Subject: Small camera racer for our packs and receivers

We make single-cell flight packs and 2.4 GHz receivers, and both need a craft that sells them. Please design a micro racing quadcopter, flown from the live picture of its own camera. It enters the 100 mm class, measured diagonally from motor axis to motor axis. We expect to build 20,000 a year.

Our pack and receiver go in as they leave our lines. The pack is 3.7 V and 550 mAh, 24 mm wide, 8 mm thick, 41 mm long with its taped end, and weighs 14 g. It has a two-pin BT3.0 plug and cuts out at 30 A. The receiver is 15 x 10 x 2.8 mm, runs on 5 V and ends in three bare wires.

Ready to fly, the craft should weigh no more than 70 g and fit a case compartment of 150 x 150 x 80 mm with nothing taken off. Flown hard, which we take as a mean draw of 17.5 W, one charge must last 0.115 h, just under seven minutes. On a fresh charge it should lift at least 1.8 times its own weight.

The picture must reach the analogue 5.8 GHz goggles that pilots already own, at no more than 25 mW radiated, so that nobody needs a licence.

It will fly in dry halls and outdoors on calm days, at 5 to 35 °C. Pilots will crash it daily. They must be able to change the pack by hand, and to replace a worn motor or a broken structure with small tools and no soldering.

Our retail price leaves 30 euros for parts and assembly, without the pack and the receiver. How and where the rest is made is up to you.

# The design

## What 100 mm and one pack leave

A 100 mm diagonal puts neighbouring rotors 100/√2 = 70.7 mm apart. The pack holds 3.7 × 0.55 = 2.04 Wh, and 2.04/17.5 = 0.116 h. The endurance target therefore uses the whole pack, and mass and rotor efficiency come first.

I aim for 60 g, which is 15 g of thrust per rotor in a hover. The loads that size parts are full throttle, a fall on one corner, and a nose crash in which the 14 g pack tries to run forward.

## Rotors and motors at 30 euros

Ideal hover power falls as the propeller grows. A 65 mm disc needs about 0.63 W for 15 g; a 55 mm one needs 65/55 as much, 18% more. I take 65 mm, which leaves about 5.5 mm between neighbouring discs.

| Choice | Taken | Alternative | Why it loses |
|---|---|---|---|
| Motor | brushed, coreless, 8.5 × 20 mm | brushless | needs six switches a motor instead of one; the cost aim decides |
| Drive | propeller on the shaft | gears and a larger propeller | spacing leaves no room for a much larger disc |
| Structure | one moulding with motor cups | cut carbon plate | stiffer, but needs four motor holders and their fasteners |
| Transmitter | in the deck | in the canopy | the canopy would come off on a lead |

The motor's 50,000 rpm at 3.7 V gives 3.7/5,236 = 0.7 mN m per ampere.

| State | Propeller needs (estimated) | Motor gives |
|---|---|---|
| Hover, 18,000 rpm | 0.8 mN m | 1.3 mN m rated |
| Full throttle, 26,000 rpm, 32 g | 1.7 mN m | about 2.5 mN m on a full pack, before losses: (4.2 V − 1.9 V)/0.63 ohm × 0.7 |

Full throttle is thus for bursts. The motor's own sintered bushes guide the shaft, and its thrust washer takes the 0.31 N of lift. Diagonal pairs turn the same way, so speed changes alone give climb, roll, pitch and yaw.

## A body that balances on its pack

The pack lies on the tail, its pouch centred 20 mm behind the rotors' middle. Camera, boards, receiver and canopy sit ahead and balance it. The front arms run square to the body; the rear ones sweep forward to it at 55°.

The deck is 3 mm of ABS. Each front arm is a window between struts 3.1 and 2.3 mm wide. At the window's inner end, 19.2 mm from the foot's axis, the section modulus is 5.4 × 3²/6 = 8.1 mm³. At 40 MPa the arm yields at 40 × 8.1/19.2, about 17 N, or nearly 30 times the craft's weight. A heavier arm would eat endurance, so a hard corner fall can break the frame, and I make the frame easy to replace. Whether it bears daily crashes stays open until a fall's load is worked out; deeper struts or a tougher plastic would be the remedy.

A stop 11 mm wide and 7 mm high, with two gussets, meets the pack's front face. Its strength in a nose crash has yet to be calculated. A rubber ring on two hooks holds the pack down on foam.

## Holding a motor without screws

Each can stands in a cup, on the steps of three ribs. The ribs lie on an 8.43 mm circle and grip the 8.5 mm can; the 8.7 mm bore leaves air between them. A slot runs the cup's full height and out into the arm's window. It lets the leads out and makes the cup a split ring that springs round the can. I estimate 30 N to push a motor in or out, still to be tested. Warm ABS creeps, so the grip must be measured after hot flights too; if cans slip, the ribs need a smaller circle.

The propeller grips its 1 mm shaft with three flats on a 0.94 mm circle. The front blades pass about 2 mm above the canopy.

## Camera, boards and antenna

The camera's 10 mm barrel rests in a saddle and snaps between two fingers that close to 9.1 mm above its middle. The receiver is taped to a bulkhead behind it.

The flight board, 19 × 33 mm, stands on two bosses. The video board lies parts down over a hatch below it, where outside air reaches its transmitter. Each board has two 1.7 mm tapping screws.

The antenna is a sleeve dipole for 5.8 GHz, where a quarter wave is 300/5.8/4 = 12.9 mm. It stands behind the canopy and leans back 21°. Its tip is about 70 mm above the floor. A half-wave dipole has a gain of 1.64, so 25 mW fed to it counts as 25 × 1.64 = 41 mW in its strongest direction, where the licence-free limit applies. No video board may therefore put out more than 25/1.64 = 15 mW. The output must be set to 12 mW, which isn't in the model yet and counts as 12 × 1.64 = 20 mW. That leaves 1 dB for spread between boards and channels and costs 1 − √(12/25), about three tenths, of the picture's range.

## Processes for 20,000 a year

At this volume each 1,000 euros of tooling adds 5 cents to a first-year craft, so moulds pay where they remove parts and handling.

| Piece | Material | Process | What it asks of the shape |
|---|---|---|---|
| Frame | ABS | injection moulding, no slide | no undercuts; shut-offs lean 3° or more |
| Canopy | ABS | injection moulding, one slide | 3.5° side draft; the slide frees two inward barbs |
| Propellers, two hands | PA6 | injection moulding | edges 0.5 mm thick, so that they fill |
| Feet | silicone | pressed in a mould | a barb small enough to strip out |
| Flight and video boards | FR4 | etched, placed, reflowed | flat, with screw holes |
| Tape and pack pad | foam | die cut | plain rounded rectangles |
| Antenna sleeve | brass C360, nickel plated | turned | round, drilled from one end |

Motors, camera, connectors, screws, cable, shrink tube, tie and rubber ring are bought.

## Wires that survive a repair

Motor leads are 26 AWG. They run along the arms and plug in on top of the flight board. Camera and video board share one pin-out, so swapping their plugs does no harm. The receiver's four-way plug fits only its own socket. Two 20 AWG wires pass over the pack's stop and under the ring to the supply socket.

A blocked motor draws up to 4.2/0.63 = 6.7 A, above its plug's 5 A, so the firmware must cut it. Even four stalled motors on a full 4.2 V pack draw at most 4 × 4.2/0.63 = 27 A, below the pack's cut-out.

## Building it and taking it apart

1. Push in feet from below, then motors from above.
2. Snap in the camera; tape the receiver.
3. Screw down the video board and tie its antenna cable to the mast.
4. Screw down the flight board and plug everything in from above.
5. Snap on the canopy; add pad, pack and ring.
6. Press on the propellers and plug in the pack.

To change a motor, unplug the pack, pull the motor's propeller, turn the front blades clear of the canopy, unhook and lift that, unplug the leads, hold the cup so that the arm is not bent, and draw the can out by the 6.6 mm that stand above its cup. A new frame also needs four screws and a fresh cable tie.

## Check against the brief

| Target | Verdict |
|---|---|
| 100 mm diagonal | met, 100 mm |
| 150 × 150 × 80 mm | met, about 136 × 136 × 70 mm with blades turning |
| 70 g | estimated at 60 g; to be tested |
| 0.115 h at 17.5 W | not shown: 0.116 h calculated, with the pack drained fully; to be tested |
| Lift 1.8 times weight | 4 × 32/60 = 2.1 estimated; to be tested |
| 5.8 GHz, 25 mW radiated | goggles' band met, but channels must be locked to 5.725 to 5.875 GHz; 20 mW calculated with the output set to 12 mW; to be tested |
| Pack and receiver fit | met: 24 × 8 × 41 mm on the open tail, 15 × 10 × 2.8 mm on the bulkhead; the bare wires get crimped contacts |
| Pack changed by hand | met: one plug, one ring |
| Motor or frame changed without soldering | met: all leads to them unplug or lift off; the motor's 30 N pull is untested |
| Dry use, 5 to 35 °C | open motors suit dry air; motor heat at 35 °C to be tested |
| 30 euros | not costed, and to be priced before release; brushed motors, one-piece frame, press and snap fits serve it |

Weak spots:
- The endurance margin is 1%, and an aged pack will use it up. So may a new one at 4.7 A or 5 °C; the buyer must then grant a larger pack or a shorter flight.
- Full throttle asks more than the motors' rated torque. The firmware must limit bursts to what the heat test allows.
- Brushes last some seven flying hours by estimate, which is why motors unplug.
- The rear arms are longer than the front ones and load their two struts unevenly. They yield at 15 N or less, 40 × (6.2 × 3²/6)/25 where they meet the body, so they need strengthening first, and drop tests must settle it.

## Before the first sale

The 20 mW on 5.8 GHz rests on a calculated antenna gain. Its test therefore holds up release, besides the open points above: no craft should be sold until samples from the line have been measured at 25 mW radiated or less.

design.py (build123d, millimetres) builds the pieces and their assembly, and ends with product, the parts list, where each made piece names the folder of its shop programs. Its other words: bodies: what moves as one, the first standing still; joins: how the copies of a body hold; joints: a tree, each at 0 in the pose drawn; flexible: thin and springy; cables: drawn only; order: each copy with the way it comes from, and how far; show: about six seconds of the product at work; in_place: wound, tied or threaded where it sits; yearly: how many are made in a year; spec: the ratings, loads, sizes and flows of such a product; drives: what moves each axis; balances: it walks, flies, swims or balances. Part 1 of 2:

FILE: design.py
"""Micro FPV racing quadcopter: 100 mm, four brushed 8520 motors, one cell. The nose points to -y, the craft's left is +x."""

import functools
import math

from build123d import *


# Rotors
DIAGONAL = 100
AXIS = DIAGONAL / 2 / math.sqrt(2)
SWEEP = 55  # of the rear arms
# name: x, y, the way its arm runs to the body, the blades' angle, the hand (1: anticlockwise from above)
ROTORS = {
    "front left": (AXIS, -AXIS, 180, 50.5, -1),
    "front right": (-AXIS, -AXIS, 0, 112.5, 1),
    "rear right": (-AXIS, AXIS, -SWEEP, 58, -1),
    "rear left": (AXIS, AXIS, 180 + SWEEP, 129.5, 1),
}

# Frame
BELLY, PLATE, DRAFT = 14, 3, 1
SHUT_OFF = 3  # the least lean of a face at whose edge the mould's halves shut on each other
DECK = BELLY + PLATE
NOSE_Y, TAIL_Y, WAIST, TAIL = -54.2, 39.4, 12.7, 10.7
NOSE = [(6.3, NOSE_Y), (9.9, -51.6), (11.2, -43.2)]
FRONT_ARM, FRONT_ROOT, FRONT_WINDOW_X = 5.5, (13.2, 15), (15, 26.3)  # half width; x where its edges meet the body; its window
STRUT, THIN_STRUT = 3.1, 2.3
BODY_R, HOOK_R, ARM_WINDOW_R, DECK_WINDOW_R = 1.5, 0.6, 1.2, 2
LEAD_EDGE, TRAIL_EDGE = (SWEEP + 5, 4.5), (SWEEP - 5, -5)  # of a rear arm: angle, and distance beside the motor's axis
REAR_ROOT_X, REAR_WINDOW_X, REAR_WINDOW_Y = 14.8, (12.2, 14.6, 30.6, 26.9), 0.6
TAIL_NOTCH = [(12.3, 19.3), (TAIL, 21.3)]
HOOK_Y, HOOK_NECK, HOOK_HEAD, HOOK_X = 27.8, 2.2, 5.4, (13, 14.7)
DECK_WINDOWS = [(13.5, 14, 14), (30, 14, 12)]  # y, width, length
SADDLE_Y, SADDLE_HALF, SADDLE_TOP = (-53.8, -51.6), 5.2, 20.8
BOSS_Y, BOSS_D, PILOT_D, ROOT_R, LEAD_IN = (-35, -7), 3.6, 1.45, 0.5, 0.4
CUP = [(4.1, 4.7), (4.5, 6.4), (5.4, 7.4), (5.8, 10.5), (6.1, BELLY), (6.05, DECK), (5.9, 20.5), (5.5, 24), (5.2, 24.4)]  # radius, z
CUP_BOTTOM, CUP_TOP = CUP[0][1], CUP[-1][1]
CUP_BORE, BORE_DRAFT, CUP_BLEND = 8.7, 0.7, 0.7
CUP_GRIP, RIB_W, RIB_ANGLES = 8.43, 1.1, (50, 180, -50)  # three straight ribs on the 8.5 mm can of an 8520 motor, with air between them. The mould's pin forms them to 0.02; the can goes in with about 30 N
CUP_ROOM, CUP_FLOOR, FOOT_HOLE = 6.8, 1.5, 4.2  # between the ledges that the motor stands on
SLOT_W, SLOT_ROOT_R, SLOT_Z, SLOT_ANGLES = 2, 0.55, 20, (90, 147, -147, -90)
LEAD_SLOT, LEAD_SLOT_R = (1.1, 2, 2.4), 12  # wide at floor, leads and rim. It runs from the foot's hole out into the arm's window, so that the cup is a split ring and springs round the can
STOP, STOP_PLAY, GUSSET = (11, 1.6, 7), 0.05, (1.2, 3.8)  # takes the cell's front face in a crash
MAST, MAST_GROOVE = (3, 2.6, 11.2), 0.3  # the antenna cable is tied to it

# Canopy
WALL, SIDE_DRAFT, SHOULDER_R, CROWN = 1, 3.5, 1.8, 0.3
CANOPY_HALF, CANOPY_CORNER = 11.3, 3.2
CANOPY_TAPER = ((-24, CANOPY_HALF), (-52.4, 8.9))  # y, half width
ROOF_Y, ROOF_STEP, ROOF_Z = -56, 9, (28, 30.6, 31.9, 32.7, 33.1, 33.3, 33.3, 33.3, 33.3, 33.3)
SIDE_WINDOW = [(-29.2, DECK), (-27.3, 24.4), (-14.9, 27.1), (-8.3, DECK)]  # y, z
REAR_EDGE = [(-5.5, DECK), (-4.6, 18.6), (-4.2, 30.4), (3.7, 32)]  # y, z
REAR_NOTCH = [(4.8, 1.1), (6.1, 3.6), (8.8, 3.6), (11.2, -2)]  # x, y
ARCH_R, WINDOW_R, EAR_R = 5.3, 0.6, 1
# y, width, and the way its barb points: the rear ones inward, so that pinching the skirts hooks them deeper
TABS = [(-AXIS, 4, 1), (-6.9, 2.8, -1)]
BARB, BARB_HEIGHT, BARB_PLAY, TAB_PLAY, TAB_TIP = 0.55, 2.3, 0.2, 0.1, 0.5
LEDGE = BELLY - BARB_PLAY

# Motor: coreless 8520, from the bottom of its can
CAN_D, CAN_L, CAN_WALL, MOTOR_Z = 8.5, 20, 0.5, 11
SHAFT_D, SHAFT_OUT = 1, 5
TUBE_D, TUBE_Z, BUSH_D, BUSH_L = 2.6, 4.5, 2, 1.5
MAGNET_D, COIL_D, COIL_WALL, COIL_Z = 6, 7.2, 0.45, (3.3, 18.5)
CAP_L, CAP_FLOOR, CAP_ROOM = 2.9, 1, 5.6
COMMUTATOR_D, DISC_T, WASHER_T, END_PLAY = 1.8, 0.8, 0.35, 0.05

# Propeller
PROP_D, HUB_D, HUB_Z, HUB_L = 65, 4.6, 31.6, 6  # the front blades pass 2 over the canopy
PROP_BORE, PROP_GRIP = 1.04, 0.94  # three flats in the bore crush onto a 1 mm motor shaft; the mould's precision pin forms them to 0.02
HUB_BAND, HUB_R, HUB_DIMPLE = (1.6, 5), 0.9, (2, 0.4)  # z of the cylinder that carries the blades; its crown, and the dimple in that
EDGE_LAND, CAMBER = 0.5, 0.03
# radius, then y and z of the leading edge, y and z of the trailing edge, thickness; z from the hub's underside. Blades thick enough to fill
BLADE = [
    (1.2, 1.5, 4.7, -1.5, 2.6, 1.2),
    (5, 2.6, 5.0, -2.6, 2.4, 1.1),
    (9, 3.2, 4.9, -3.2, 2.4, 1.05),
    (13, 3.5, 4.7, -3.5, 2.6, 1.0),
    (17, 3.6, 4.5, -3.75, 2.8, 0.95),
    (21, 3.3, 4.4, -3.8, 3.1, 0.9),
    (25, 2.7, 4.3, -3.5, 3.4, 0.85),
    (29, 1.9, 4.2, -3.0, 3.6, 0.8),
    (PROP_D / 2, 1.0, 4.1, -2.3, 3.7, 0.7),
]

# Foot
FOOT_D = 7.2
FOOT_STEM, FOOT_BARB, FOOT_LIP, FOOT_BARB_L = 4.3, 5.8, 0.7, 1.5

# Camera: one unit, fitted as its maker focused it
LENS_Z, LENS_D, LENS_L, LENS_THREAD, LENS_PITCH, LENS_SHANK, GLASS_D = 23.3, 10, 2.9, 7, 0.35, 5, 4.6
FOCUS_GAP, HOLDER_D = 0.2, 10
HOLDER_L, HOLDER_BASE, CAMERA_BOARD = 7.4, 1.8, (12, 12, 0.8)
CAMERA_Y = SADDLE_Y[0] + FOCUS_GAP
CAMERA_BACK = CAMERA_Y + HOLDER_L + CAMERA_BOARD[2]
SEAT_PLAY, CLIP, CLIP_BARB = 0.05, (1.1, 2.3, 9.6), 0.45  # two fingers snap over the holder and stand before its base
CLIP_Y = CAMERA_Y + HOLDER_L - HOLDER_BASE - SEAT_PLAY - CLIP[1] / 2
BULKHEAD = (13, 1.5, 10)  # behind the camera; the receiver is taped to its back
BULKHEAD_Y = CAMERA_BACK + SEAT_PLAY + BULKHEAD[1] / 2

# Boards, in the craft's x and y
FLIGHT_BOARD, FLIGHT_Y, FLIGHT_Z, BOARD_R, SCREW_HOLE = (19, 33, 1), -21, 20.8, 1.5, 1.9
SCREW_D, SCREW_L, SCREW_HEAD = 1.7, 6, (3.2, 1.4)
FLIGHT_TOP = FLIGHT_Z + FLIGHT_BOARD[2]
# Every socket stands on top of the flight board, and takes its plug from above
MOTOR_PITCH, MOTOR_HOUSING, MOTOR_PLUG_IN, MOTOR_PLUG_OUT, MOTOR_WIRE_Z = 2.2, (7, 5.2, 2.4), 1.9, 0.5, 1.7  # Hirose DF61
MOTOR_SOCKETS = {"front left": (6.6, -25.7, -90), "front right": (-6.6, -25.7, 90), "rear right": (-5.7, -7.4, 0), "rear left": (5.7, -7.4, 0)}  # x, y, turn of the wires from +y
SIGNAL_PITCH, SIGNAL_HOUSING, PLUG_IN, PLUG_OUT = 1, (5, 2.9, 4.25), 3, 2  # JST SH, top entry
SIGNAL_SOCKETS = {"camera": (5.7, -34.4, 180), "video": (-5.7, -34.4, 180)}  # x, y, turn; three ways, with one pin-out
RECEIVER_SOCKET, RECEIVER_HOUSING = (-0.5, -27.3, 90), (SIGNAL_HOUSING[0] + SIGNAL_PITCH, *SIGNAL_HOUSING[1:])  # four ways, the last empty, so that its plug fits no other socket
PLUG_GRIP, HOUSING_WALL = 0.02, 0.55
SUPPLY_HOLES, SUPPLY_HOLE = [(2.3, -12.8), (-2.3, -12.8)], 1.6  # plus, minus
# The video board lies parts down over a hatch in the deck: outside air cools it, and its channel switch is set from below
VIDEO_BOARD, VIDEO_Y, REBATE, REBATE_PLAY, HATCH_LEDGE = (17, 23, 0.8), -21, 0.5, 0.15, 0.8
VIDEO_SCREWS, VIDEO_BOSS_Z = [(6, -30), (-6, -12)], 11.2
VIDEO_TOP = DECK - REBATE + VIDEO_BOARD[2]
VIDEO_HOLES, VIDEO_HOLE = [(-4.5, -30.4), (-5.7, -30.4), (-6.9, -30.4)], 0.45  # ground, +5V, video
TAPE, PAD_CORNER, RECEIVER = (12, 9, 1), 1.5, (15, 10, 2.8)

# Antenna: a sleeve dipole for 5.8 GHz
COAX_D, CORE_D, WHIP_L, LEAN = 1.13, 0.68, 12.5, 21
ANTENNA_PAD, BRAID_PAD, COAX_R = (3.4, -13.2), 2, 3.6  # where its core goes through the board, how far behind that its braid is soldered, its tightest bend
SLEEVE_AT, SLEEVE_D, SLEEVE_L, SLEEVE_BORE, SLEEVE_DEPTH, SLEEVE_HOLE = (0, 13.7, 46.3), 4.2, 12, 2.8, 9, 1.25
SLEEVE_DOME = 1.2
COVER_WALL, COVER_BELOW, COVER_NECK = 0.3, 6.5, 3
TIE, TIE_HEAD, TIE_Z, TIE_BITE = (1.8, 0.7), (3, 2.4, 3), 26, 0.04  # width and thickness; it is drawn tight into the cable's jacket

# Cell, its plug and its band
CELL, CELL_Y, CELL_EDGE = (24, 36, 8), 2, 2
CELL_SEAM = (3.6, 0.25)  # the pouch's sealed edges, folded up along its sides: height, thickness
CELL_END, CELL_END_W, WRAP = 4.6, 22.4, 0.3  # the taped end with the tabs
PROTECTION = (16, 3, 1.8)  # the pack's board against a dead short, under the tape
PAD, PAD_SQUEEZE = (18, 30, 1), 0.3
CELL_Z = DECK + PAD[2] - PAD_SQUEEZE
CELL_TOP = CELL_Z + CELL[2]
STOP_Y, MAST_Y = (CELL_Y - STOP_PLAY - size[1] / 2 for size in (STOP, MAST))
COAX_Y = MAST_Y - MAST[1] / 2 + MAST_GROOVE - COAX_D / 2
SUPPLY_WIRE, MOTOR_WIRE, SIGNAL_WIRE, SUPPLY_PITCH = 1.7, 0.85, 0.55, 3  # 20, 26 and 32 AWG
CELL_PLUG_AT, CELL_PLUG, CELL_PLUG_IN, CELL_PLUG_OUT = (4.2, 31.2), (7.4, 7, 3.6), 4, 2
PATCH_AT, PATCH = (-5.4, 16), (5, 4, 2)
BAND_D, BAND_Y = 1.5, (23.4, 28.2)  # a 20 x 1.8 ring, stretched by half
RIBBON, FOLD_R, FAN_OUT = SIGNAL_WIRE + 0.03, 1.7, 3  # pitch of signal wires; their bends; how far before its terminals a lead spreads

MIN_Z, MAX_Z = (Align.CENTER, Align.CENTER, Align.MIN), (Align.CENTER, Align.CENTER, Align.MAX)


def slope(degrees):
    return math.tan(math.radians(degrees))


def both_sides(half):
    """The whole of an outline that is symmetric about x = 0."""
    return [*half, *[(-x, y) for x, y in reversed(half)]]


def rear_edge(edge, x, inward=0):
    """The point at x on an edge of the left rear arm, or on a line that lies inward of it."""
    angle, beside = edge
    beside -= math.copysign(inward, beside)
    return x, AXIS + (x - AXIS) * slope(angle) - beside / math.cos(math.radians(angle))


def cup_places():
    """Each motor's axis, with x along its arm."""
    return [Location((x, y, 0), (0, 0, arm)) for x, y, arm, _, _ in ROTORS.values()]


def arch():
    """The canopy's opening for the camera, seen from the front."""
    foot = ARCH_R + (LENS_Z - BELLY) * slope(DRAFT)
    with BuildSketch(Plane.XZ) as outline:
        with BuildLine():
            Polyline((ARCH_R, LENS_Z), (foot, BELLY), (-foot, BELLY), (-ARCH_R, LENS_Z))
            ThreePointArc((-ARCH_R, LENS_Z), (0, LENS_Z + ARCH_R), (ARCH_R, LENS_Z))
        make_face()
    return outline.sketch


def canopy_side(y, z):
    """x of the canopy's outer face."""
    (y0, x0), (y1, x1) = CANOPY_TAPER
    return x0 - (x0 - x1) * (min(y - y0, 0) / (y1 - y0)) ** 2 + (DECK - z) * slope(SIDE_DRAFT)


def tab_slot(y, width, way):
    """x of the edge that a tab's barb catches under, and of the slot's far edge, which lets the tab spring back."""
    low = LEDGE - BARB_HEIGHT
    if way > 0:
        return canopy_side(y + width / 2, BELLY) + TAB_PLAY, canopy_side(y - width / 2, low) - WALL - BARB - 2 * TAB_PLAY
    return canopy_side(y, DECK) - WALL - TAB_PLAY / 2, canopy_side(y, low) + BARB + TAB_PLAY


@functools.cache
def cup_body():
    """A motor cup's outer form, and the tapered hole for its foot."""
    with BuildPart() as cup:
        with BuildSketch(Plane.XZ):
            with BuildLine():
                Polyline((0, CUP_BOTTOM), *CUP[:3])
                ThreePointArc(*CUP[2:5])
                Line(*CUP[4:6])
                ThreePointArc(*CUP[5:8])
                Polyline(*CUP[7:], (0, CUP_TOP), (0, CUP_BOTTOM))
            make_face()
        revolve(axis=Axis.Z)
        with Locations((0, 0, CUP_BOTTOM)):
            Cone(FOOT_HOLE / 2 + CUP_FLOOR * slope(SHUT_OFF), FOOT_HOLE / 2, CUP_FLOOR, align=MIN_Z, mode=Mode.SUBTRACT)
            Cone(FOOT_HOLE / 2 + LEAD_IN, FOOT_HOLE / 2, LEAD_IN, align=MIN_Z, mode=Mode.SUBTRACT)
    return cup.part


@functools.cache
def cup_hollow():
    """The motor's seat, the room for its leads, and the slots. Nothing in it is undercut."""
    floor, bore, room, grip = CUP_BOTTOM + CUP_FLOOR, CUP_BORE / 2, CUP_ROOM / 2, CUP_GRIP / 2
    mouth = bore + (CUP_TOP - MOTOR_Z) * slope(BORE_DRAFT)
    with BuildPart() as ribs:
        with BuildSketch(Plane.XZ):
            Polygon((room - 0.15, floor), (mouth + 0.1, floor), (mouth + 0.1, CUP_TOP), (grip, CUP_TOP - 2 * LEAD_IN), (grip, MOTOR_Z), (room, MOTOR_Z), align=None)
        revolve(axis=Axis.Z)
        with BuildSketch(Plane.XY.offset(floor)):
            for angle in RIB_ANGLES:
                with PolarLocations(bore, 1, angle):
                    Rectangle(4, RIB_W)
        extrude(amount=CUP_TOP - floor, taper=BORE_DRAFT, mode=Mode.INTERSECT)
    with BuildPart() as hollow:
        with BuildSketch(Plane.XZ):
            Polygon((0, floor), (room - 0.2, floor), (bore - 0.15, floor + 1.4), (bore, MOTOR_Z), (mouth, CUP_TOP), (0, CUP_TOP), align=None)
        revolve(axis=Axis.Z)
        add(ribs.part, mode=Mode.SUBTRACT)
        # Rim slots, tapered, with round roots
        for angle in SLOT_ANGLES:
            with BuildSketch(Plane.YZ.rotated((0, 0, angle))):
                with BuildLine():
                    root = SLOT_Z + 0.8 * SLOT_ROOT_R
                    Polyline((SLOT_ROOT_R, root), (SLOT_W / 2, CUP_TOP), (-SLOT_W / 2, CUP_TOP), (-SLOT_ROOT_R, root))
                    ThreePointArc((-SLOT_ROOT_R, root), (0, SLOT_Z), (SLOT_ROOT_R, root))
                make_face()
            extrude(amount=bore + 3)
        # Lead slot
        with BuildSketch(Plane.YZ):
            low, leads, rim = (width / 2 for width in LEAD_SLOT)
            Polygon(*both_sides([(low - 0.03, CUP_BOTTOM), (low, floor), (leads, floor + 1.4), (rim, CUP_TOP)]), align=None)
        extrude(amount=LEAD_SLOT_R)
    return hollow.part


@functools.cache
def clip_room():
    """Between the camera's two fingers: up through the deck, to the underside of their barbs. It tapers on all four sides."""
    seat, barb = HOLDER_D / 2, HOLDER_D / 2 - CLIP_BARB
    catch = LENS_Z + math.sqrt(seat**2 - barb**2)
    foot, wide = seat + (LENS_Z - BELLY) * slope(SHUT_OFF), CLIP[1] / 2 + (catch - BELLY) * slope(SHUT_OFF)
    with BuildPart() as room:
        with BuildSketch(Plane.XZ.offset(-CLIP_Y)):
            with BuildLine():
                Polyline((0, BELLY), (foot, BELLY), (seat, LENS_Z))
                RadiusArc((seat, LENS_Z), (barb, catch), -seat)
                Line((barb, catch), (0, catch))
                mirror(about=Plane.YZ)
            make_face()
        extrude(amount=CLIP[1], both=True)
        with BuildSketch(Plane.YZ), Locations((CLIP_Y, 0)):
            Polygon(*both_sides([(wide, BELLY), (CLIP[1] / 2, catch)]), align=None)
        extrude(amount=HOLDER_D, both=True, mode=Mode.INTERSECT)
    return room.part


def make_frame():
    neck, head = HOOK_NECK / 2, HOOK_HEAD / 2
    hook = [(TAIL, -neck), (HOOK_X[0], -neck), (HOOK_X[0], -head), (HOOK_X[1], -head), (HOOK_X[1], head), (HOOK_X[0], head), (HOOK_X[0], neck), (TAIL, neck)]
    outline = [
        *NOSE,
        (FRONT_ROOT[0], -AXIS - FRONT_ARM), (AXIS, -AXIS - FRONT_ARM), (AXIS, -AXIS + FRONT_ARM), (FRONT_ROOT[1], -AXIS + FRONT_ARM), (WAIST, -AXIS + FRONT_ARM + 2.5),
        rear_edge(LEAD_EDGE, WAIST), rear_edge(LEAD_EDGE, AXIS + 3), rear_edge(TRAIL_EDGE, AXIS - 4), rear_edge(TRAIL_EDGE, REAR_ROOT_X),
        *TAIL_NOTCH, *[(x, HOOK_Y + y) for x, y in hook], (TAIL, TAIL_Y),
    ]
    front_window = [(x, -AXIS + y) for x, y in zip(FRONT_WINDOW_X + FRONT_WINDOW_X[::-1], [STRUT - FRONT_ARM] * 2 + [FRONT_ARM - THIN_STRUT] * 2)]
    inner, root, lead, trail = REAR_WINDOW_X
    rear_window = [(inner, REAR_WINDOW_Y), rear_edge(LEAD_EDGE, root, STRUT), rear_edge(LEAD_EDGE, lead, STRUT), rear_edge(TRAIL_EDGE, trail, STRUT), rear_edge(TRAIL_EDGE, inner, STRUT)]
    deck, flight_screws = Plane.XY.offset(DECK), [(0, y) for y in BOSS_Y]
    with BuildPart() as frame:
        # Plate with arms and band hooks
        with BuildSketch(Plane.XY.offset(BELLY)) as plan:
            Polygon(*both_sides(outline), align=None)
            fillet(plan.vertices().filter_by(lambda v: abs(v.X) < 16 and v.Y < HOOK_Y - HOOK_HEAD), BODY_R)
            fillet(plan.vertices().filter_by(lambda v: abs(v.X) > HOOK_X[1] - 0.1 and abs(v.X) < 16 and v.Y > HOOK_Y - HOOK_HEAD or v.Y > TAIL_Y - 0.1), HOOK_R)
        extrude(amount=PLATE, dir=(0, 0, 1))
        draft(frame.faces() - frame.faces().filter_by(Plane.XY), Plane.XY.offset(BELLY), DRAFT)
        # Blends from the arms up into the cups
        with BuildPart(mode=Mode.PRIVATE) as collar:
            with BuildSketch(Plane.XZ):
                with BuildLine():
                    wall = CUP[5][0]
                    Polyline((wall - 0.1, DECK + CUP_BLEND), (wall - 1, DECK + CUP_BLEND), (wall - 1, DECK), (wall + CUP_BLEND, DECK))
                    RadiusArc((wall + CUP_BLEND, DECK), (wall - 0.1, DECK + CUP_BLEND), 1.5 * CUP_BLEND)
                make_face()
            revolve(axis=Axis.Z)
        arms = extrude(frame.faces().sort_by(Axis.Z)[-1], amount=CUP_BLEND, mode=Mode.PRIVATE)
        add([arms & (place * collar.part) for place in cup_places()])
        # Windows in arms and deck
        with BuildSketch(deck) as windows:
            for corners in (front_window, rear_window):
                Polygon(*corners, align=None)
            fillet(windows.vertices(), ARM_WINDOW_R)
            mirror(about=Plane.YZ)
            for y, width, length in DECK_WINDOWS:
                with Locations((0, y)):
                    RectangleRounded(width, length, DECK_WINDOW_R)
        extrude(amount=PLATE, dir=(0, 0, -1), taper=DRAFT, mode=Mode.SUBTRACT)
        # Slots for the canopy's tabs, with a lead-in
        with BuildSketch(Plane.XY.offset(BELLY)):
            for y, width, way in TABS:
                catch, far = tab_slot(y, width, way)
                with Locations(((catch + far) / 2, y), (-(catch + far) / 2, y)):
                    Rectangle(abs(catch - far), width + 2 * TAB_PLAY)
        extrude(amount=PLATE, taper=-DRAFT, mode=Mode.SUBTRACT)
        chamfer(frame.edges(Select.LAST).group_by(Axis.Z)[-1], LEAD_IN)
        # Motor cups
        with Locations(*cup_places()):
            add(cup_body())
            add(cup_hollow(), mode=Mode.SUBTRACT)
        # Saddle under the camera's holder
        with BuildPart() as saddle:
            with BuildSketch(deck), Locations((0, sum(SADDLE_Y) / 2)):
                Rectangle(2 * SADDLE_HALF, SADDLE_Y[1] - SADDLE_Y[0])
            extrude(amount=SADDLE_TOP - DECK, taper=DRAFT)
            with BuildSketch(Plane.XZ), Locations((0, LENS_Z)):
                Circle(HOLDER_D / 2)
            extrude(amount=-NOSE_Y, mode=Mode.SUBTRACT)
        # Fingers that lean in and snap over the holder
        seat, top = HOLDER_D / 2, DECK + CLIP[2]
        with BuildPart() as fingers:
            with BuildSketch(deck), Locations((0, CLIP_Y)):
                Rectangle(2 * HOLDER_D, CLIP[1])
            extrude(amount=CLIP[2], taper=DRAFT / 2)
            with BuildSketch(Plane.XZ.offset(-CLIP_Y)):
                barb = seat - CLIP_BARB
                Polygon(*both_sides([(seat + CLIP[0] + (LENS_Z - z) * slope(SHUT_OFF), z) for z in (DECK, top)]), align=None)
                Polygon(*both_sides([(barb, LENS_Z), (barb, top - 1), (seat + 0.3, top)]), align=None, mode=Mode.SUBTRACT)
            extrude(amount=CLIP[1], both=True, mode=Mode.INTERSECT)
        add(clip_room(), mode=Mode.SUBTRACT)
        # Sill that keeps the camera upright, and the bulkhead behind it
        with Locations((0, BULKHEAD_Y, DECK)):
            Box(CAMERA_BOARD[0] - 4, BULKHEAD[1] / 2 + CAMERA_BOARD[2] + 1, LENS_Z - CAMERA_BOARD[1] / 2 - DECK, align=(Align.CENTER, Align.MAX, Align.MIN))
        with BuildPart() as bulkhead:
            with BuildSketch(deck), Locations((0, BULKHEAD_Y)):
                Rectangle(*BULKHEAD[:2])
            extrude(amount=BULKHEAD[2], taper=DRAFT / 2)
            chamfer(bulkhead.edges().group_by(Axis.Z)[-1].sort_by(Axis.Y)[0], LEAD_IN)
        # Stop for the cell, its gussets, and the mast with a groove for the antenna cable
        with BuildPart() as stop:
            for size, y in ((STOP, STOP_Y), (MAST, MAST_Y)):
                with BuildSketch(deck), Locations((0, y)):
                    Rectangle(*size[:2])
                extrude(amount=size[2], taper=DRAFT / 2)
            fillet(stop.edges().filter_by(lambda e: e.length > STOP[2] - 1 and abs(e.tangent_at().Z) > 0.9 and (abs(e.center().X) > MAST[0] or e.center().Y < STOP_Y - STOP[1])), ROOT_R)
            with BuildPart() as gussets:
                with BuildSketch(deck), Locations((0, STOP_Y)), GridLocations(STOP[0] - GUSSET[0] - 2 * ROOT_R, 0, 2, 1):
                    Rectangle(GUSSET[0], GUSSET[1] + STOP[1], align=(Align.CENTER, Align.MAX))
                extrude(amount=STOP[2], taper=DRAFT / 2)
                with BuildSketch(Plane.YZ):
                    toe = STOP_Y - STOP[1] / 2 - GUSSET[1]
                    Polygon((toe, DECK), (STOP_Y, DECK), (STOP_Y, DECK + STOP[2] - 1), (toe + 0.1, DECK + 0.6), align=None)
                extrude(amount=STOP[0], both=True, mode=Mode.INTERSECT)
            with Locations((0, COAX_Y, DECK + STOP[2] / 2)):
                Cylinder(COAX_D / 2, MAST[2], align=MIN_Z, mode=Mode.SUBTRACT)
        # Rebate and hatch for the video board, and the bosses for its screws
        with BuildSketch(Plane.XY.offset(DECK - REBATE)), Locations((0, VIDEO_Y)):
            RectangleRounded(VIDEO_BOARD[0] + 2 * REBATE_PLAY, VIDEO_BOARD[1] + 2 * REBATE_PLAY, BOARD_R)
        extrude(amount=REBATE, taper=-5 * DRAFT, mode=Mode.SUBTRACT)
        with BuildSketch(Plane.XY.offset(BELLY)) as hatch:
            with Locations((0, VIDEO_Y)):
                Rectangle(VIDEO_BOARD[0] - 2 * HATCH_LEDGE, VIDEO_BOARD[1] - 2 * HATCH_LEDGE)
            for x, y in VIDEO_SCREWS:
                with Locations((x + math.copysign(BOSS_D / 2, x), y + math.copysign(BOSS_D / 2, y - VIDEO_Y))):
                    Rectangle(2 * BOSS_D + ROOT_R, 2 * BOSS_D + ROOT_R, mode=Mode.SUBTRACT)
            fillet(hatch.vertices(), 1)
        extrude(amount=PLATE - REBATE, dir=(0, 0, 1), taper=-DRAFT, mode=Mode.SUBTRACT)
        with BuildSketch(Plane.XY.offset(VIDEO_BOSS_Z)), Locations(*VIDEO_SCREWS):
            Circle(BOSS_D / 2)
        extrude(amount=BELLY - VIDEO_BOSS_Z, taper=-DRAFT)
        # Bosses for the flight board
        with BuildSketch(Plane.XY.offset(FLIGHT_Z)), Locations(*flight_screws):
            Circle(BOSS_D / 2)
        extrude(amount=DECK - FLIGHT_Z, taper=-DRAFT)
        fillet(frame.edges(Select.LAST).group_by(Axis.Z)[0], ROOT_R / 2)
        with Locations(*[(*at, FLIGHT_Z) for at in flight_screws], *[(*at, DECK - REBATE) for at in VIDEO_SCREWS]):
            pilot, depth = PILOT_D / 2, FLIGHT_Z - BELLY
            Cone(pilot - depth * slope(BORE_DRAFT), pilot, depth, align=MAX_Z, mode=Mode.SUBTRACT)
            Cone(pilot - 0.1, pilot + 0.3, LEAD_IN, align=MAX_Z, mode=Mode.SUBTRACT)
    return frame.part


@functools.cache
def canopy_body(inset):
    """The canopy's outer form, or with inset the room inside it; both run on past its rear edge."""
    (y0, x0), (y1, x1) = CANOPY_TAPER
    low, back = LEDGE - BARB_HEIGHT, ROOF_Y + ROOF_STEP * (len(ROOF_Z) - 1)
    grow = (DECK - low) * slope(SIDE_DRAFT) - inset
    middle = (y0 + y1) / 2
    with BuildPart() as body:
        with BuildSketch(Plane.XY.offset(low)) as plan:
            with BuildLine():
                Polyline((0, back + 5), (x0 + grow, back + 5), (x0 + grow, y0))
                TangentArc((x0 + grow, y0), (x1 + grow, y1 - grow), tangent=(0, -1))
                Line((x1 + grow, y1 - grow), (0, y1 - grow))
                mirror(about=Plane.YZ)
            make_face()
            fillet(plan.vertices().filter_by(lambda v: v.Y < middle and abs(v.X) > 1), CANOPY_CORNER + grow)
        extrude(amount=max(ROOF_Z) + 1 - low, dir=(0, 0, 1))
        draft(body.faces() - body.faces().filter_by(Plane.XY), Plane.XY.offset(low), SIDE_DRAFT)
        # Crowned roof
        for k, z in enumerate(ROOF_Z):
            with BuildSketch(Plane.XZ.offset(-ROOF_Y - k * ROOF_STEP)):
                with BuildLine():
                    wide, eaves = CANOPY_HALF + 3, z - inset - 2 * CROWN
                    ThreePointArc((-wide, eaves), (0, z - inset), (wide, eaves))
                    Polyline((wide, eaves), (wide, low - 1), (-wide, low - 1), (-wide, eaves))
                make_face()
        loft(mode=Mode.INTERSECT)
        roof = body.faces().sort_by(Axis.Z)[-1]
        fillet(roof.edges().filter_by(lambda e: e.center().Y < back - 1), SHOULDER_R - inset)
    return body.part


def make_canopy():
    with BuildPart() as canopy:
        add(canopy_body(0))
        add(canopy_body(WALL), mode=Mode.SUBTRACT)
        # Side view: windows, pointed skirts, rear edge, and the tabs that go through the deck
        (front_y, front_w, _), (rear_y, rear_w, _) = TABS
        low, high = LEDGE - BARB_HEIGHT, max(ROOF_Z) + 1
        with BuildSketch(Plane.YZ) as side:
            Polygon((ROOF_Y, DECK), (front_y - front_w / 2, DECK), (front_y - front_w / 2 + 0.1, low), (front_y + front_w / 2 - 0.1, low), (front_y + front_w / 2, DECK),
                    *SIDE_WINDOW, (rear_y - rear_w / 2 + 0.1, low), (rear_y + rear_w / 2 - 0.1, low), *REAR_EDGE, (REAR_EDGE[-1][0], high), (ROOF_Y, high), align=None)
            fillet(side.vertices().filter_by(lambda v: DECK + 1 < v.Y < REAR_EDGE[-1][1] - 1), WINDOW_R)
        extrude(amount=2 * CANOPY_HALF, both=True, mode=Mode.INTERSECT)
        # Notch between the two ears
        with BuildSketch(Plane.XY.offset(REAR_EDGE[-2][1] - 0.5)) as notch:
            Polygon(*both_sides([*REAR_NOTCH, (REAR_NOTCH[-1][0], 10)]), align=None)
            fillet(notch.vertices().filter_by(lambda v: 0 < v.Y < 9), EAR_R)
        extrude(amount=5, mode=Mode.SUBTRACT)
        # Arch round the camera
        extrude(Pos(0, SADDLE_Y[1] + 3) * arch(), amount=8, dir=(0, -1, 0), mode=Mode.SUBTRACT)
        # Barbs that catch under the deck; each ramp runs on to a narrow tip, which finds its slot
        for y, width, way in TABS:
            crest, core = tab_slot(y, width, way)[0] + way * BARB, canopy_side(y, LEDGE) - WALL / 2
            tip = canopy_side(y, low) - (WALL - TAB_TIP if way > 0 else TAB_TIP)
            with BuildSketch(Plane.XZ.offset(-y)):
                Polygon((core, low), (crest, low), (crest, LEDGE), (core, LEDGE), align=None)
                mirror(about=Plane.YZ)
            extrude(amount=width / 2 - 0.2, both=True)
            with BuildSketch(Plane.XZ.offset(-y)):
                Polygon((tip, low), (crest + way * TAB_PLAY, low), (crest + way * TAB_PLAY, LEDGE - 0.2), align=None)
                mirror(about=Plane.YZ)
            extrude(amount=width, both=True, mode=Mode.SUBTRACT)
    return canopy.part


def blade_line(row, hand):
    """Leading edge, crest of the camber and trailing edge of one blade section, as (y, z)."""
    _, lead_y, lead_z, trail_y, trail_z, _ = row
    crest = ((lead_y + trail_y) / 2, (lead_z + trail_z) / 2 + CAMBER * (lead_y - trail_y))
    return [(hand * y, z) for y, z in ((lead_y, lead_z), crest, (trail_y, trail_z))]


def propeller(hand):
    with BuildPart() as prop:
        for row in BLADE:
            with BuildSketch(Plane.YZ.offset(row[0])):
                with BuildLine():
                    half = (EDGE_LAND / 2, row[-1] / 2, EDGE_LAND / 2)
                    back, face = ([(y, z + side * h) for (y, z), h in zip(blade_line(row, hand), half)] for side in (1, -1))
                    Spline(*back)
                    Line(back[-1], face[-1])
                    Spline(*face[::-1])
                    Line(face[0], back[0])
                make_face()
        loft()
        add(prop.part.rotate(Axis.Z, 180))
        with BuildSketch(Plane.XZ) as hub:
            r, (low, high) = HUB_D / 2, HUB_BAND
            dimple, floor = HUB_DIMPLE[0] / 2, HUB_L - HUB_DIMPLE[1]
            Polygon((0, 0), (r - 0.3, 0), (r, low), (r, high), (r - 0.05, HUB_L), (dimple, HUB_L), (dimple - 0.2, floor), (0, floor), align=None)
            fillet(hub.vertices().group_by(Axis.Y)[-1].sort_by(Axis.X)[-1], HUB_R)
        revolve(axis=Axis.Z)
        # Bore for the shaft, with a lead-in
        with BuildSketch():
            Circle(PROP_BORE / 2)
            RegularPolygon(PROP_GRIP / 2, 3, major_radius=False, mode=Mode.INTERSECT)
        extrude(amount=MOTOR_Z + CAN_L + SHAFT_OUT - HUB_Z, mode=Mode.SUBTRACT)
        Cone(PROP_GRIP / 2 + 0.3, PROP_GRIP / 2 - 0.05, 0.35, align=MIN_Z, mode=Mode.SUBTRACT)
    return prop.part


def make_propeller_cw():
    return propeller(-1)


def make_propeller_ccw():
    return propeller(1)


def make_foot():
    r, floor = FOOT_D / 2, CUP_BOTTOM + CUP_FLOOR
    with BuildPart() as foot:
        with BuildSketch(Plane.XZ):
            with BuildLine():
                RadiusArc((0, 0), (r, r), -r)
                Polyline((r, r), (r, CUP_BOTTOM), (FOOT_STEM / 2, CUP_BOTTOM), (FOOT_STEM / 2, floor), (FOOT_BARB / 2, floor), (FOOT_BARB / 2, floor + FOOT_LIP),
                         (FOOT_HOLE / 2 - 0.3, floor + FOOT_BARB_L), (0, floor + FOOT_BARB_L), (0, 0))
            make_face()
        revolve(axis=Axis.Z)
    return foot.part


def ring(outer, inner, z0, z1):
    with BuildPart() as part:
        with BuildSketch(Plane.XY.offset(z0)):
            Circle(outer / 2)
            Circle(inner / 2, mode=Mode.SUBTRACT)
        extrude(amount=z1 - z0)
    return part.part


def make_motor_can():
    with BuildPart() as can:
        Cylinder(CAN_D / 2, CAN_L, align=MIN_Z)
        fillet(can.edges().sort_by(Axis.Z)[-1], 0.6)
        Cylinder(CAN_D / 2 - CAN_WALL, CAN_L - CAN_WALL, align=MIN_Z, mode=Mode.SUBTRACT)
        Cylinder(TUBE_D / 2, CAN_L, align=MIN_Z, mode=Mode.SUBTRACT)
    return can.part


def make_motor_tube():
    return ring(TUBE_D, BUSH_D, TUBE_Z, CAN_L)


def make_motor_bush():
    return ring(BUSH_D, SHAFT_D + 0.03, 0, BUSH_L)


def make_motor_magnet():
    return ring(MAGNET_D, TUBE_D, TUBE_Z + 0.5, COIL_Z[1])


def make_motor_end_cap():
    with BuildPart() as cap:
        Cylinder(CAN_D / 2 - CAN_WALL, CAP_L, align=MIN_Z)
        with Locations((0, 0, CAP_FLOOR)):
            Cylinder(CAP_ROOM / 2, CAP_L, align=MIN_Z, mode=Mode.SUBTRACT)
    return cap.part


def make_motor_brush():
    """A leaf that stands out from the cap's wall and lies on the commutator."""
    with BuildPart() as brush:
        with BuildSketch(Plane.XY.offset(CAP_FLOOR + 0.6)):
            with Locations((-CAP_ROOM / 2 + 0.6, COMMUTATOR_D / 2)):
                Rectangle(CAP_ROOM, 0.12, align=Align.MIN)
            Circle(CAP_ROOM / 2, mode=Mode.INTERSECT)
        extrude(amount=0.9)
    return brush.part


def make_motor_shaft():
    with BuildPart() as shaft:
        with Locations((0, 0, CAP_FLOOR + END_PLAY)):
            Cylinder(SHAFT_D / 2, CAN_L + SHAFT_OUT - CAP_FLOOR - END_PLAY, align=MIN_Z)
        chamfer(shaft.edges().filter_by(GeomType.CIRCLE), 0.15)
    return shaft.part


def make_motor_commutator():
    with BuildPart() as commutator:
        add(ring(COMMUTATOR_D, SHAFT_D, CAP_FLOOR + 0.4, COIL_Z[0]))
        add(ring(COIL_D - 2 * COIL_WALL, SHAFT_D, COIL_Z[0], COIL_Z[0] + DISC_T))
    return commutator.part


def make_motor_winding():
    return ring(COIL_D, COIL_D - 2 * COIL_WALL, *COIL_Z)


def make_motor_washer():
    return ring(BUSH_D, SHAFT_D, COIL_Z[0] + DISC_T, COIL_Z[0] + DISC_T + WASHER_T)


def make_lens():
    """Along z, from the shoulder of its head."""
    r, glass = LENS_D / 2, GLASS_D / 2
    with BuildPart() as lens:
        with BuildSketch(Plane.XZ):
            Polygon((1.5, -LENS_SHANK), (LENS_THREAD / 2 - 0.3, -LENS_SHANK), (LENS_THREAD / 2, 0.3 - LENS_SHANK), (LENS_THREAD / 2, 0), (r, 0), (r, LENS_L - 0.3), (r - 0.3, LENS_L), (r - 0.8, LENS_L),
                    (r - 0.9, LENS_L - 0.5), (r - 1.5, LENS_L - 0.5), (r - 1.6, LENS_L - 0.8), (glass + 0.4, LENS_L - 1.1), (glass, LENS_L - 1.1), (glass, 0), (1.5, 0), align=None)
        revolve(axis=Axis.Z)
    return lens.part


def make_lens_glass():
    with BuildPart() as glass:
        with BuildSketch(Plane.XZ):
            with BuildLine():
                Polyline((0, LENS_L - 0.5), (0, 0), (GLASS_D / 2, 0), (GLASS_D / 2, LENS_L - 1.2))
                TangentArc((0, LENS_L - 0.5), (GLASS_D / 2, LENS_L - 1.2), tangent=(1, 0))
            make_face()
        revolve(axis=Axis.Z)
    return glass.part


def make_camera_holder():
    """Along -z, from its front face."""
    with BuildPart() as holder:
        with BuildSketch():
            Circle(HOLDER_D / 2)
        extrude(amount=-HOLDER_L)
        with BuildSketch(Plane.XY.offset(-HOLDER_L)):
            RectangleRounded(*CAMERA_BOARD[:2], 1.5)
        extrude(amount=HOLDER_BASE)
        Hole(LENS_THREAD / 2)
    return holder.part


def make_camera_board():
    with BuildPart() as board:
        with BuildSketch(Plane.XY.offset(-HOLDER_L)):
            RectangleRounded(*CAMERA_BOARD[:2], 1.5)
        extrude(amount=-CAMERA_BOARD[2])
        with Locations((0, 0, -HOLDER_L)):
            Box(4.4, 4.4, 0.7, align=MIN_Z)  # image sensor
    return board.part


def make_flight_board():
    with BuildPart() as board:
        with BuildSketch():
            RectangleRounded(*FLIGHT_BOARD[:2], BOARD_R)
            with Locations((0, -FLIGHT_Y)):
                with Locations(*[(0, y) for y in BOSS_Y]):
                    Circle(SCREW_HOLE / 2, mode=Mode.SUBTRACT)
                with Locations(*SUPPLY_HOLES):
                    Circle(SUPPLY_HOLE / 2, mode=Mode.SUBTRACT)
        extrude(amount=FLIGHT_BOARD[2])
    return board.part


def make_video_board():
    """Parts side up; it is fitted upside down, so its x is the craft's -x."""
    with BuildPart() as board:
        with BuildSketch():
            RectangleRounded(*VIDEO_BOARD[:2], BOARD_R)
            for holes, diameter in (([*VIDEO_HOLES, ANTENNA_PAD], VIDEO_HOLE), (VIDEO_SCREWS, SCREW_HOLE)):
                with Locations(*[(-x, y - VIDEO_Y) for x, y in holes]):
                    Circle(diameter / 2, mode=Mode.SUBTRACT)
        extrude(amount=VIDEO_BOARD[2])
    return board.part


def plug_section(housing, grip=0):
    """What a plug and its socket's mouth share: a rectangle with one keyway, so that it goes in one way round."""
    width, depth = housing[0] - 2 * HOUSING_WALL, housing[1] - 2 * HOUSING_WALL
    with BuildSketch(Plane.XY.offset(housing[2])) as section:
        Rectangle(width, depth + grip)
        with Locations((width / 2, -depth / 2)):
            Rectangle(0.9, 0.9, mode=Mode.SUBTRACT)
    return section.sketch


def socket(housing, depth):
    """A top-entry socket on z = 0."""
    with BuildPart() as part:
        Box(*housing, align=MIN_Z)
        extrude(plug_section(housing), amount=-depth, mode=Mode.SUBTRACT)
    return part.part


def plug(housing, depth, proud):
    """In its socket's coordinates: the nose, with a lead-in, and the head that it is held by."""
    with BuildPart() as part:
        extrude(plug_section(housing, PLUG_GRIP), amount=-depth)
        chamfer(part.faces().sort_by(Axis.Z)[0].edges().group_by(Axis.Y)[-1], 0.3)
        with Locations((0, 0, housing[2])):
            Box(housing[0], housing[1] - HOUSING_WALL, proud, align=MIN_Z)
    return part.part


def make_motor_socket():
    with BuildPart() as part:
        add(socket(MOTOR_HOUSING, MOTOR_PLUG_IN))
        with Locations((0, MOTOR_HOUSING[1] / 2, MOTOR_WIRE_Z - MOTOR_PITCH / 4)):  # notch for the two wires
            Box(MOTOR_PITCH + 2 * MOTOR_WIRE, 3 * HOUSING_WALL, MOTOR_HOUSING[2], align=MIN_Z, mode=Mode.SUBTRACT)
    return part.part


def make_motor_plug():
    return plug(MOTOR_HOUSING, MOTOR_PLUG_IN, MOTOR_PLUG_OUT)


def make_signal_socket():
    return socket(SIGNAL_HOUSING, PLUG_IN)


def make_signal_plug():
    return plug(SIGNAL_HOUSING, PLUG_IN, PLUG_OUT)


def make_receiver_socket():
    return socket(RECEIVER_HOUSING, PLUG_IN)


def make_receiver_plug():
    return plug(RECEIVER_HOUSING, PLUG_IN, PLUG_OUT)


def make_board_screw():
    r, head, height = SCREW_D / 2, SCREW_HEAD[0] / 2, SCREW_HEAD[1]
    with BuildPart() as screw:
        with BuildSketch(Plane.XZ):
            Polygon((0, -SCREW_L), (0.15, -SCREW_L), (r, 0.8 * SCREW_D - SCREW_L), (r, 0), (head, 0), (head, height - 0.6), (head - 0.5, height), (0, height), align=None)
        revolve(axis=Axis.Z)
        with BuildSketch(Plane.XY.offset(height)):
            Rectangle(SCREW_D, 0.4)
            Rectangle(0.4, SCREW_D)
        extrude(amount=-0.8, mode=Mode.SUBTRACT)
    return screw.part


def pad(size):
    with BuildPart() as part:
        with BuildSketch():
            RectangleRounded(*size[:2], PAD_CORNER)
        extrude(amount=size[2])
    return part.part


def make_mounting_tape():
    return pad(TAPE)


def make_cell_pad():
    return pad(PAD)


def make_receiver():
    with BuildPart() as receiver:
        Box(*RECEIVER, align=MIN_Z)
        fillet(receiver.edges().filter_by(Axis.X), 0.8)
    return receiver.part


ANTENNA = Location(SLEEVE_AT, (-LEAN, 0, 0))  # the sleeve's open end, z along the antenna


def make_antenna_sleeve():
    r = SLEEVE_D / 2
    with BuildPart() as sleeve:
        Cylinder(r, SLEEVE_L, align=MIN_Z)
        fillet(sleeve.edges().sort_by(Axis.Z)[-1], SLEEVE_DOME)
        with BuildSketch(Plane.XZ):  # drilled, with the drill's point
            Polygon((0, 0), (SLEEVE_BORE / 2, 0), (SLEEVE_BORE / 2, SLEEVE_DEPTH), (0, SLEEVE_DEPTH + SLEEVE_BORE / 2 / slope(59)), align=None)
        revolve(axis=Axis.Z, mode=Mode.SUBTRACT)
        Hole(SLEEVE_HOLE / 2)
    return sleeve.part


def antenna_path():
    """From the video board's pads, up the mast's groove, out under the roof and up through the sleeve."""
    low, foot, head = VIDEO_TOP + COAX_D / 2, (0, COAX_Y, TIE_Z - 1), (0, COAX_Y, TIE_Z + TIE[0])
    turn = (ANTENNA_PAD[0], COAX_Y - 2 * COAX_R, low)
    straight, top = ((ANTENNA * Pos(0, 0, along)).position for along in (-COVER_BELOW - 1, SLEEVE_L))
    with BuildLine() as path:
        Line((*ANTENNA_PAD, low), turn)
        Spline(turn, (2.6, -3.4, 19.2), foot, tangents=[(0, 1, 0), (0, 0, 1)])
        Line(foot, head)
        over = TangentArc(head, (0, COAX_Y + 0.8 * COAX_R, head[2] + 0.98 * COAX_R), tangent=(0, 0, 1))
        Spline(over @ 1, (0, 7.1, 33.1), straight, tangents=[over % 1, (top - straight).normalized()])
        Line(straight, top)
    return path.wire()


def make_antenna_cable():
    path = antenna_path()
    with BuildPart() as cable:
        with BuildSketch(Plane((*ANTENNA_PAD, VIDEO_TOP + COAX_D / 2), z_dir=(0, 1, 0))):
            Circle(COAX_D / 2)
        sweep(path=path)
    return cable.part


def make_antenna_tie():
    """As drawn tight round mast and cable, its tail cut off"""
    shrink = 2 * (TIE_Z - DECK) * slope(DRAFT / 2)
    with BuildSketch() as bundle:
        with Locations((0, MAST_Y)):
            RectangleRounded(MAST[0] - shrink, MAST[1] - shrink, ROOT_R - shrink / 2)
        with BuildLine():
            front, grip = MAST_Y - MAST[1] / 2 + ROOT_R, COAX_Y - COAX_D / 2 + TIE_BITE
            Polyline(*both_sides([(MAST[0] / 2 - shrink / 2, front), (MAST[0] / 2 - shrink / 2, front - ROOT_R), (0.3, grip)]), close=True)
        make_face()
    with BuildPart() as tie:
        with BuildSketch():
            offset(bundle.sketch, TIE[1])
            add(bundle.sketch, mode=Mode.SUBTRACT)
        extrude(amount=TIE[0], dir=(0, 0, 1))
        with Locations((0, grip - TIE[1] / 2, TIE[0] / 2)):
            Box(*TIE_HEAD, align=(Align.CENTER, Align.MAX, Align.CENTER))
    return tie.part


def make_antenna_whip():
    """The cable's bared core, a quarter wave long."""
    with BuildPart() as whip:
        with Locations((0, 0, SLEEVE_L)):
            Cylinder(CORE_D / 2, WHIP_L, align=MIN_Z)
    return whip.part


def make_antenna_cover():
    """Heat-shrink tube, as shrunk; its necks stop at half the tube's bore."""
    r, neck = SLEEVE_D / 2, COVER_NECK / 2 - COVER_WALL
    inside = [(neck, -COVER_BELOW), (neck, -2), (r, 0), (r, SLEEVE_L - 0.6), (neck + 0.2, SLEEVE_L + 1.2), (neck, SLEEVE_L + WHIP_L)]
    with BuildPart() as cover:
        with BuildSketch(Plane.XZ):
            Polygon(*inside, *[(x + COVER_WALL, z) for x, z in reversed(inside)], align=None)
        revolve(axis=Axis.Z)
    return cover.part


def cell_end(inset):
    """Side view of the cell's rounded rear end."""
    with BuildSketch(Plane.YZ) as end:
        with Locations((CELL[1] - 1, CELL[2] / 2 - 0.3)):
            RectangleRounded(2 * (CELL_END + 1 - inset), CELL[2] - 1 - 2 * inset, 3 - inset)
        split(bisect_by=Plane.YZ.offset(CELL[1]))
    return end.sketch


def make_cell():
    with BuildPart() as cell:
        Box(CELL[0] - 2 * CELL_SEAM[1], *CELL[1:], align=(Align.CENTER, Align.MIN, Align.MIN))
        fillet(cell.edges().filter_by(Axis.Y), CELL_EDGE)
        fillet(cell.faces().sort_by(Axis.Y)[0].edges(), 1)
        # Folded side seams
        with Locations((0, 1.5, CELL[2] / 2)):
            Box(CELL[0], CELL[1] - 1.5, CELL_SEAM[0], align=(Align.CENTER, Align.MIN, Align.CENTER))
        # The wrap runs on round the taped end
        extrude(cell_end(0), amount=CELL_END_W / 2, both=True)
        extrude(cell_end(WRAP), amount=CELL_END_W / 2, both=True, mode=Mode.SUBTRACT)
    return cell.part


def make_cell_protection():
    with BuildPart() as board, Locations((0, CELL[1], CELL[2] / 2)):
        Box(*PROTECTION, align=(Align.CENTER, Align.MIN, Align.CENTER))
    return board.part


def make_cell_tape():
    """Yellow tape over the tabs and the protection board."""
    with BuildPart() as tape:
        extrude(cell_end(WRAP), amount=CELL_END_W / 2 - 0.2, both=True)
        with Locations((0, CELL[1], CELL[2] / 2)):
            Box(*PROTECTION, align=(Align.CENTER, Align.MIN, Align.CENTER), mode=Mode.SUBTRACT)
    return tape.part


def make_cell_patch():
    """Strain relief, where the leads leave the wrap."""
    with BuildPart() as patch:
        Box(*PATCH, align=MIN_Z)
        fillet(patch.edges().group_by(Axis.Z)[-1].filter_by(Axis.Y), 0.7)
    return patch.part


def cell_plug_section(grip=0):
    """Keyed by two cut corners."""
    with BuildSketch(Plane.XZ.offset(-CELL_PLUG[1])) as section:
        with Locations((0, CELL_PLUG[2] / 2)):
            Rectangle(CELL_PLUG[0] - 2 * HOUSING_WALL, CELL_PLUG[2] - 2 * HOUSING_WALL + grip)
        chamfer(section.vertices().group_by(Axis.Y)[-1], 0.6)
    return section.sketch


def make_supply_socket():
    with BuildPart() as part:
        Box(*CELL_PLUG, align=(Align.CENTER, Align.MIN, Align.MIN))
        extrude(cell_plug_section(), amount=CELL_PLUG_IN, dir=(0, -1, 0), mode=Mode.SUBTRACT)
    return part.part


def make_cell_plug():
    with BuildPart() as part:
        extrude(cell_plug_section(PLUG_GRIP), amount=CELL_PLUG_IN, dir=(0, -1, 0))
        with Locations((0, CELL_PLUG[1] + CELL_PLUG_OUT / 2, CELL_PLUG[2] / 2)):
            Box(CELL_PLUG[0], CELL_PLUG_OUT, CELL_PLUG[2] - HOUSING_WALL)
    return part.part

def make_band():
    """One rubber ring, stretched from hook to hook over the cell and its leads."""
    x, wide, over = HOOK_X[0] - BAND_D / 2 - 0.1, CELL[0] / 2 + BAND_D / 2 - 0.1, CELL_TOP + SUPPLY_WIRE + BAND_D / 2
    beside = HOOK_NECK / 2 + BAND_D / 2 - 0.05

    def strand(side, y):
        """From beside a hook's neck, round the cell's edge, to the middle."""
        neck = HOOK_Y + side * beside
        return [(x, neck, BELLY + 0.6), (x, neck, DECK - 0.4), (wide, neck + (y - neck) / 4, CELL_Z + CELL_EDGE + 0.3), (wide - 0.05, y + (neck - y) / 4, CELL_TOP - CELL_EDGE),
                (wide - 1.7, y, CELL_TOP + 0.65), (wide - 5.6, y, over), (0, y, over + 0.1)]

    front, rear = strand(-1, BAND_Y[0]), strand(1, BAND_Y[1])
    with BuildPart() as band:
        with BuildLine() as path:
            Spline(*front[::-1], tangents=[(1, 0, 0), (0, 0, -1)])
            ThreePointArc(front[0], (x, HOOK_Y, BELLY + 0.6 - beside), rear[0])
            Spline(*rear, tangents=[(0, 0, 1), (-1, 0, 0)])
        with BuildSketch(Plane(front[-1], z_dir=(1, 0, 0))):
            Circle(BAND_D / 2)
        sweep(path=path.wire())
        mirror(about=Plane.YZ)
    return band.part


# Where things stand
MOTORS = [place * Pos(0, 0, MOTOR_Z) for place in cup_places()]
LENS = Location((0, SADDLE_Y[0], LENS_Z), (90, 0, 0))
CAMERA = Location((0, CAMERA_Y, LENS_Z), (90, 0, 0))
BEHIND_BULKHEAD = Location((0, BULKHEAD_Y + BULKHEAD[1] / 2, DECK), (DRAFT / 2 - 90, 0, 0)) * Pos(0, -RECEIVER[1] / 2 - 0.2)
MOTOR_PLUGS, SIGNAL_PLUGS = ([Location((x, y, FLIGHT_TOP), (0, 0, turn)) for x, y, turn in sockets.values()] for sockets in (MOTOR_SOCKETS, SIGNAL_SOCKETS))
RECEIVER_PLUG = Location((*RECEIVER_SOCKET[:2], FLIGHT_TOP), (0, 0, RECEIVER_SOCKET[2]))
SUPPLY_PLUG = Pos(*CELL_PLUG_AT, CELL_TOP)


def propellers(hand):
    return [Location((x, y, HUB_Z), (0, 0, angle)) for x, y, _, angle, own in ROTORS.values() if own == hand]


if __name__ == "__main__":
    can, tube, bush, magnet, end_cap, brush = make_motor_can(), make_motor_tube(), make_motor_bush(), make_motor_magnet(), make_motor_end_cap(), make_motor_brush()
    shaft, commutator, winding, washer = make_motor_shaft(), make_motor_commutator(), make_motor_winding(), make_motor_washer()
    prop_cw, prop_ccw, foot, screw = make_propeller_cw(), make_propeller_ccw(), make_foot(), make_board_screw()
    motor_socket, motor_plug, signal_socket, signal_plug = make_motor_socket(), make_motor_plug(), make_signal_socket(), make_signal_plug()
    assembly = Compound(children=[
        Location() * make_frame(),  # Frame-1
        Location() * make_canopy(),  # Canopy-1
        *[place * foot for place in cup_places()],  # Foot
        *[place * can for place in MOTORS],  # Motor can
        *[place * tube for place in MOTORS],  # Motor bearing tube
        *[place * Pos(0, 0, z) * bush for z in (TUBE_Z, CAN_L - BUSH_L) for place in MOTORS],  # Motor bush
        *[place * magnet for place in MOTORS],  # Motor magnet
        *[place * end_cap for place in MOTORS],  # Motor end cap
        *[place * Rot(0, 0, turn) * brush for turn in (0, 180) for place in MOTORS],  # Motor brush
        *[place * shaft for place in MOTORS],  # Motor shaft
        *[place * commutator for place in MOTORS],  # Motor commutator
        *[place * winding for place in MOTORS],  # Motor winding
        *[place * washer for place in MOTORS],  # Motor thrust washer
        *[place * prop_cw for place in propellers(-1)],  # Propeller CW
        *[place * prop_ccw for place in propellers(1)],  # Propeller CCW
        LENS * make_lens(),  # Lens barrel-1
        LENS * make_lens_glass(),  # Lens glass-1
        CAMERA * make_camera_holder(),  # Camera holder-1
        CAMERA * make_camera_board(),  # Camera board-1
        Pos(0, FLIGHT_Y, FLIGHT_Z) * make_flight_board(),  # Flight board-1
        *[Pos(0, y, FLIGHT_TOP) * screw for y in BOSS_Y],  # Board screw
        *[Pos(*at, VIDEO_TOP) * screw for at in VIDEO_SCREWS],  # Board screw
        *[place * motor_socket for place in MOTOR_PLUGS],  # Motor socket
        *[place * motor_plug for place in MOTOR_PLUGS],  # Motor plug
        *[place * signal_socket for place in SIGNAL_PLUGS],  # Signal socket
        *[place * signal_plug for place in SIGNAL_PLUGS],  # Signal plug
        RECEIVER_PLUG * make_receiver_socket(),  # Receiver socket-1
        RECEIVER_PLUG * make_receiver_plug(),  # Receiver plug-1
        Location((0, VIDEO_Y, VIDEO_TOP), (0, 180, 0)) * make_video_board(),  # Video board-1
        BEHIND_BULKHEAD * make_mounting_tape(),  # Mounting tape-1
        BEHIND_BULKHEAD * Pos(0, 0, TAPE[2]) * make_receiver(),  # Receiver-1
        Location() * make_antenna_cable(),  # Antenna cable-1
        Pos(0, 0, TIE_Z) * make_antenna_tie(),  # Antenna tie-1
        ANTENNA * make_antenna_whip(),  # Antenna whip-1
        ANTENNA * make_antenna_sleeve(),  # Antenna sleeve-1
        ANTENNA * make_antenna_cover(),  # Antenna cover-1
        Pos(0, CELL_Y + CELL[1] / 2 + 1, DECK) * make_cell_pad(),  # Cell pad-1
        Pos(0, CELL_Y, CELL_Z) * make_cell(),  # Cell-1
        Pos(0, CELL_Y, CELL_Z) * make_cell_protection(),  # Cell protection board-1
        Pos(0, CELL_Y, CELL_Z) * make_cell_tape(),  # Cell tab tape-1
        Pos(*PATCH_AT, CELL_TOP) * make_cell_patch(),  # Cell lead patch-1
        SUPPLY_PLUG * make_supply_socket(),  # Supply socket-1
        SUPPLY_PLUG * make_cell_plug(),  # Cell plug-1
        Location() * make_band(),  # Band-1
    ])


def rounded(vector):
    return [round(v, 2) for v in vector]


def drape(points, start, end):
    """A free run through the points; start and end are its directions."""
    return Spline(*points, tangents=[start, end], tangent_scalars=(1, 1))


def wires(path, d, finishes, lie=((1, 0, 0), (1, 0, 0)), pitch=(0, 0, 0), turns=0):
    """Wires side by side along the path. lie: the way from the first to the last, at each end; pitch: at the start, on the way and at the end."""
    count, across, rows = math.ceil(path.length / min(2, 2 * d)), Vector(lie[0]), []
    for k in range(count + 1):
        at, way = path @ (k / count), path % (k / count)
        across = (across - way * across.dot(way)).normalized()
        first, last = (math.cos(math.pi / 2 * min(n * path.length / count / FAN_OUT, 1)) ** 2 for n in (k, count - k))
        rows.append((at, way, across * (pitch[1] + first * (pitch[0] - pitch[1]) + last * (pitch[2] - pitch[1]))))
    twist = across.get_signed_angle(Vector(lie[1]), way) + 360 * turns
    rows = [(at, way, step.rotate(Axis((0, 0, 0), way), twist * k / count)) for k, (at, way, step) in enumerate(rows)]
    return [{"d": d, "finish": f"{finish} plastic", "through": [["frame", rounded(at + step * (n - (len(finishes) - 1) / 2)), rounded(way)] for at, way, step in rows]}
            for n, finish in enumerate(finishes)]


def motor_leads(name, motor, plugged):
    """From the end cap through the cup's long slot, up through the arm, and along it to the flight board."""
    x, y, _, _, hand = ROTORS[name]
    side, front = math.copysign(1, x), y < 0
    in_cup = [(motor * Pos(r, 0, z)).position for r, z in ((0.4, 0), (1.2, -1.9), (3.4, -2.65), (5.9, -1.7), (7.2, 1), (7.7, 4.4), (8.9, 6.8), (11.4, 7.9))]
    on_arm = [(19.5, -33, 19.3), (16, -29, 20.8), (12.2, -26, 23.1)] if front else [(22.5, 19.3, 18.6), (17.6, 11.5, 18.4), (14.3, 3.6, 18.9), (11.6, 0, 20.6), (7.6, -1.4, 22.9)]
    entry = (plugged * Pos(0, MOTOR_HOUSING[1] / 2 - HOUSING_WALL, MOTOR_WIRE_Z)).position
    path = drape([*in_cup, *[(side * px, py, pz) for px, py, pz in on_arm], entry], (0, 0, -1), -plugged.y_axis.direction)
    lie, pair = (motor.y_axis.direction, -plugged.x_axis.direction), MOTOR_WIRE + 0.03
    return wires(path, MOTOR_WIRE, ("white", "black") if hand > 0 else ("red", "blue"), lie, (pair, pair, MOTOR_PITCH), turns=1)


def signal_lead(ways, corners, finish, lie, radius=FOLD_R):
    """Ground, supply and signal, by these corners and down into a plug on the flight board. ways: x and y of the plug's second way, and its turn."""
    x, y, turn = ways
    path = FilletPolyline(*corners, (x, y, OVER_PLUGS), (x, y, SIGNAL_TOP), radius=radius)
    return wires(path, SIGNAL_WIRE, ("black", "red", finish), (lie, Rot(0, 0, turn).x_axis.direction), (SIGNAL_PITCH, RIBBON, SIGNAL_PITCH))


def supply_lead(hole, finish, points):
    """From the flight board past the mast, and under the band to the socket."""
    side = math.copysign(1, hole[0])
    over_stop = [(*hole, FLIGHT_TOP), (side * 2.7, hole[1] + 2.2, 26.1), (side * 3.2, -5.5, 27.5), (side * 3.3, 1, 27.2)]
    end = (CELL_PLUG_AT[0] + side * SUPPLY_PITCH / 2, CELL_PLUG_AT[1], PLUG_MIDDLE - 0.5)
    return wires(drape([*over_stop, *[(x, y, ON_CELL) for x, y in points], end], (0, 0, 1), (0, 1, 0.1)), SUPPLY_WIRE, (finish,))


MOTOR = "coreless brushed motor 8520, 3.7 V 2.2 A, 50000 rpm, 1 mm shaft"
CAMERA_UNIT = "600 TVL CMOS camera module with M7 x 0.35 wide-angle lens, 5 V 70 mA"
CELL_UNIT = "LiPo flight cell 802436, 1S 3.7 V 550 mAh 25C (50C burst), with 30 A short-circuit protection board and lead"
COAX = "1.13 mm 50 ohm coaxial cable"
STATOR, ROTOR = ("Motor can", "Motor bearing tube", "Motor magnet", "Motor end cap"), ("Motor shaft", "Motor commutator", "Motor winding", "Motor thrust washer")
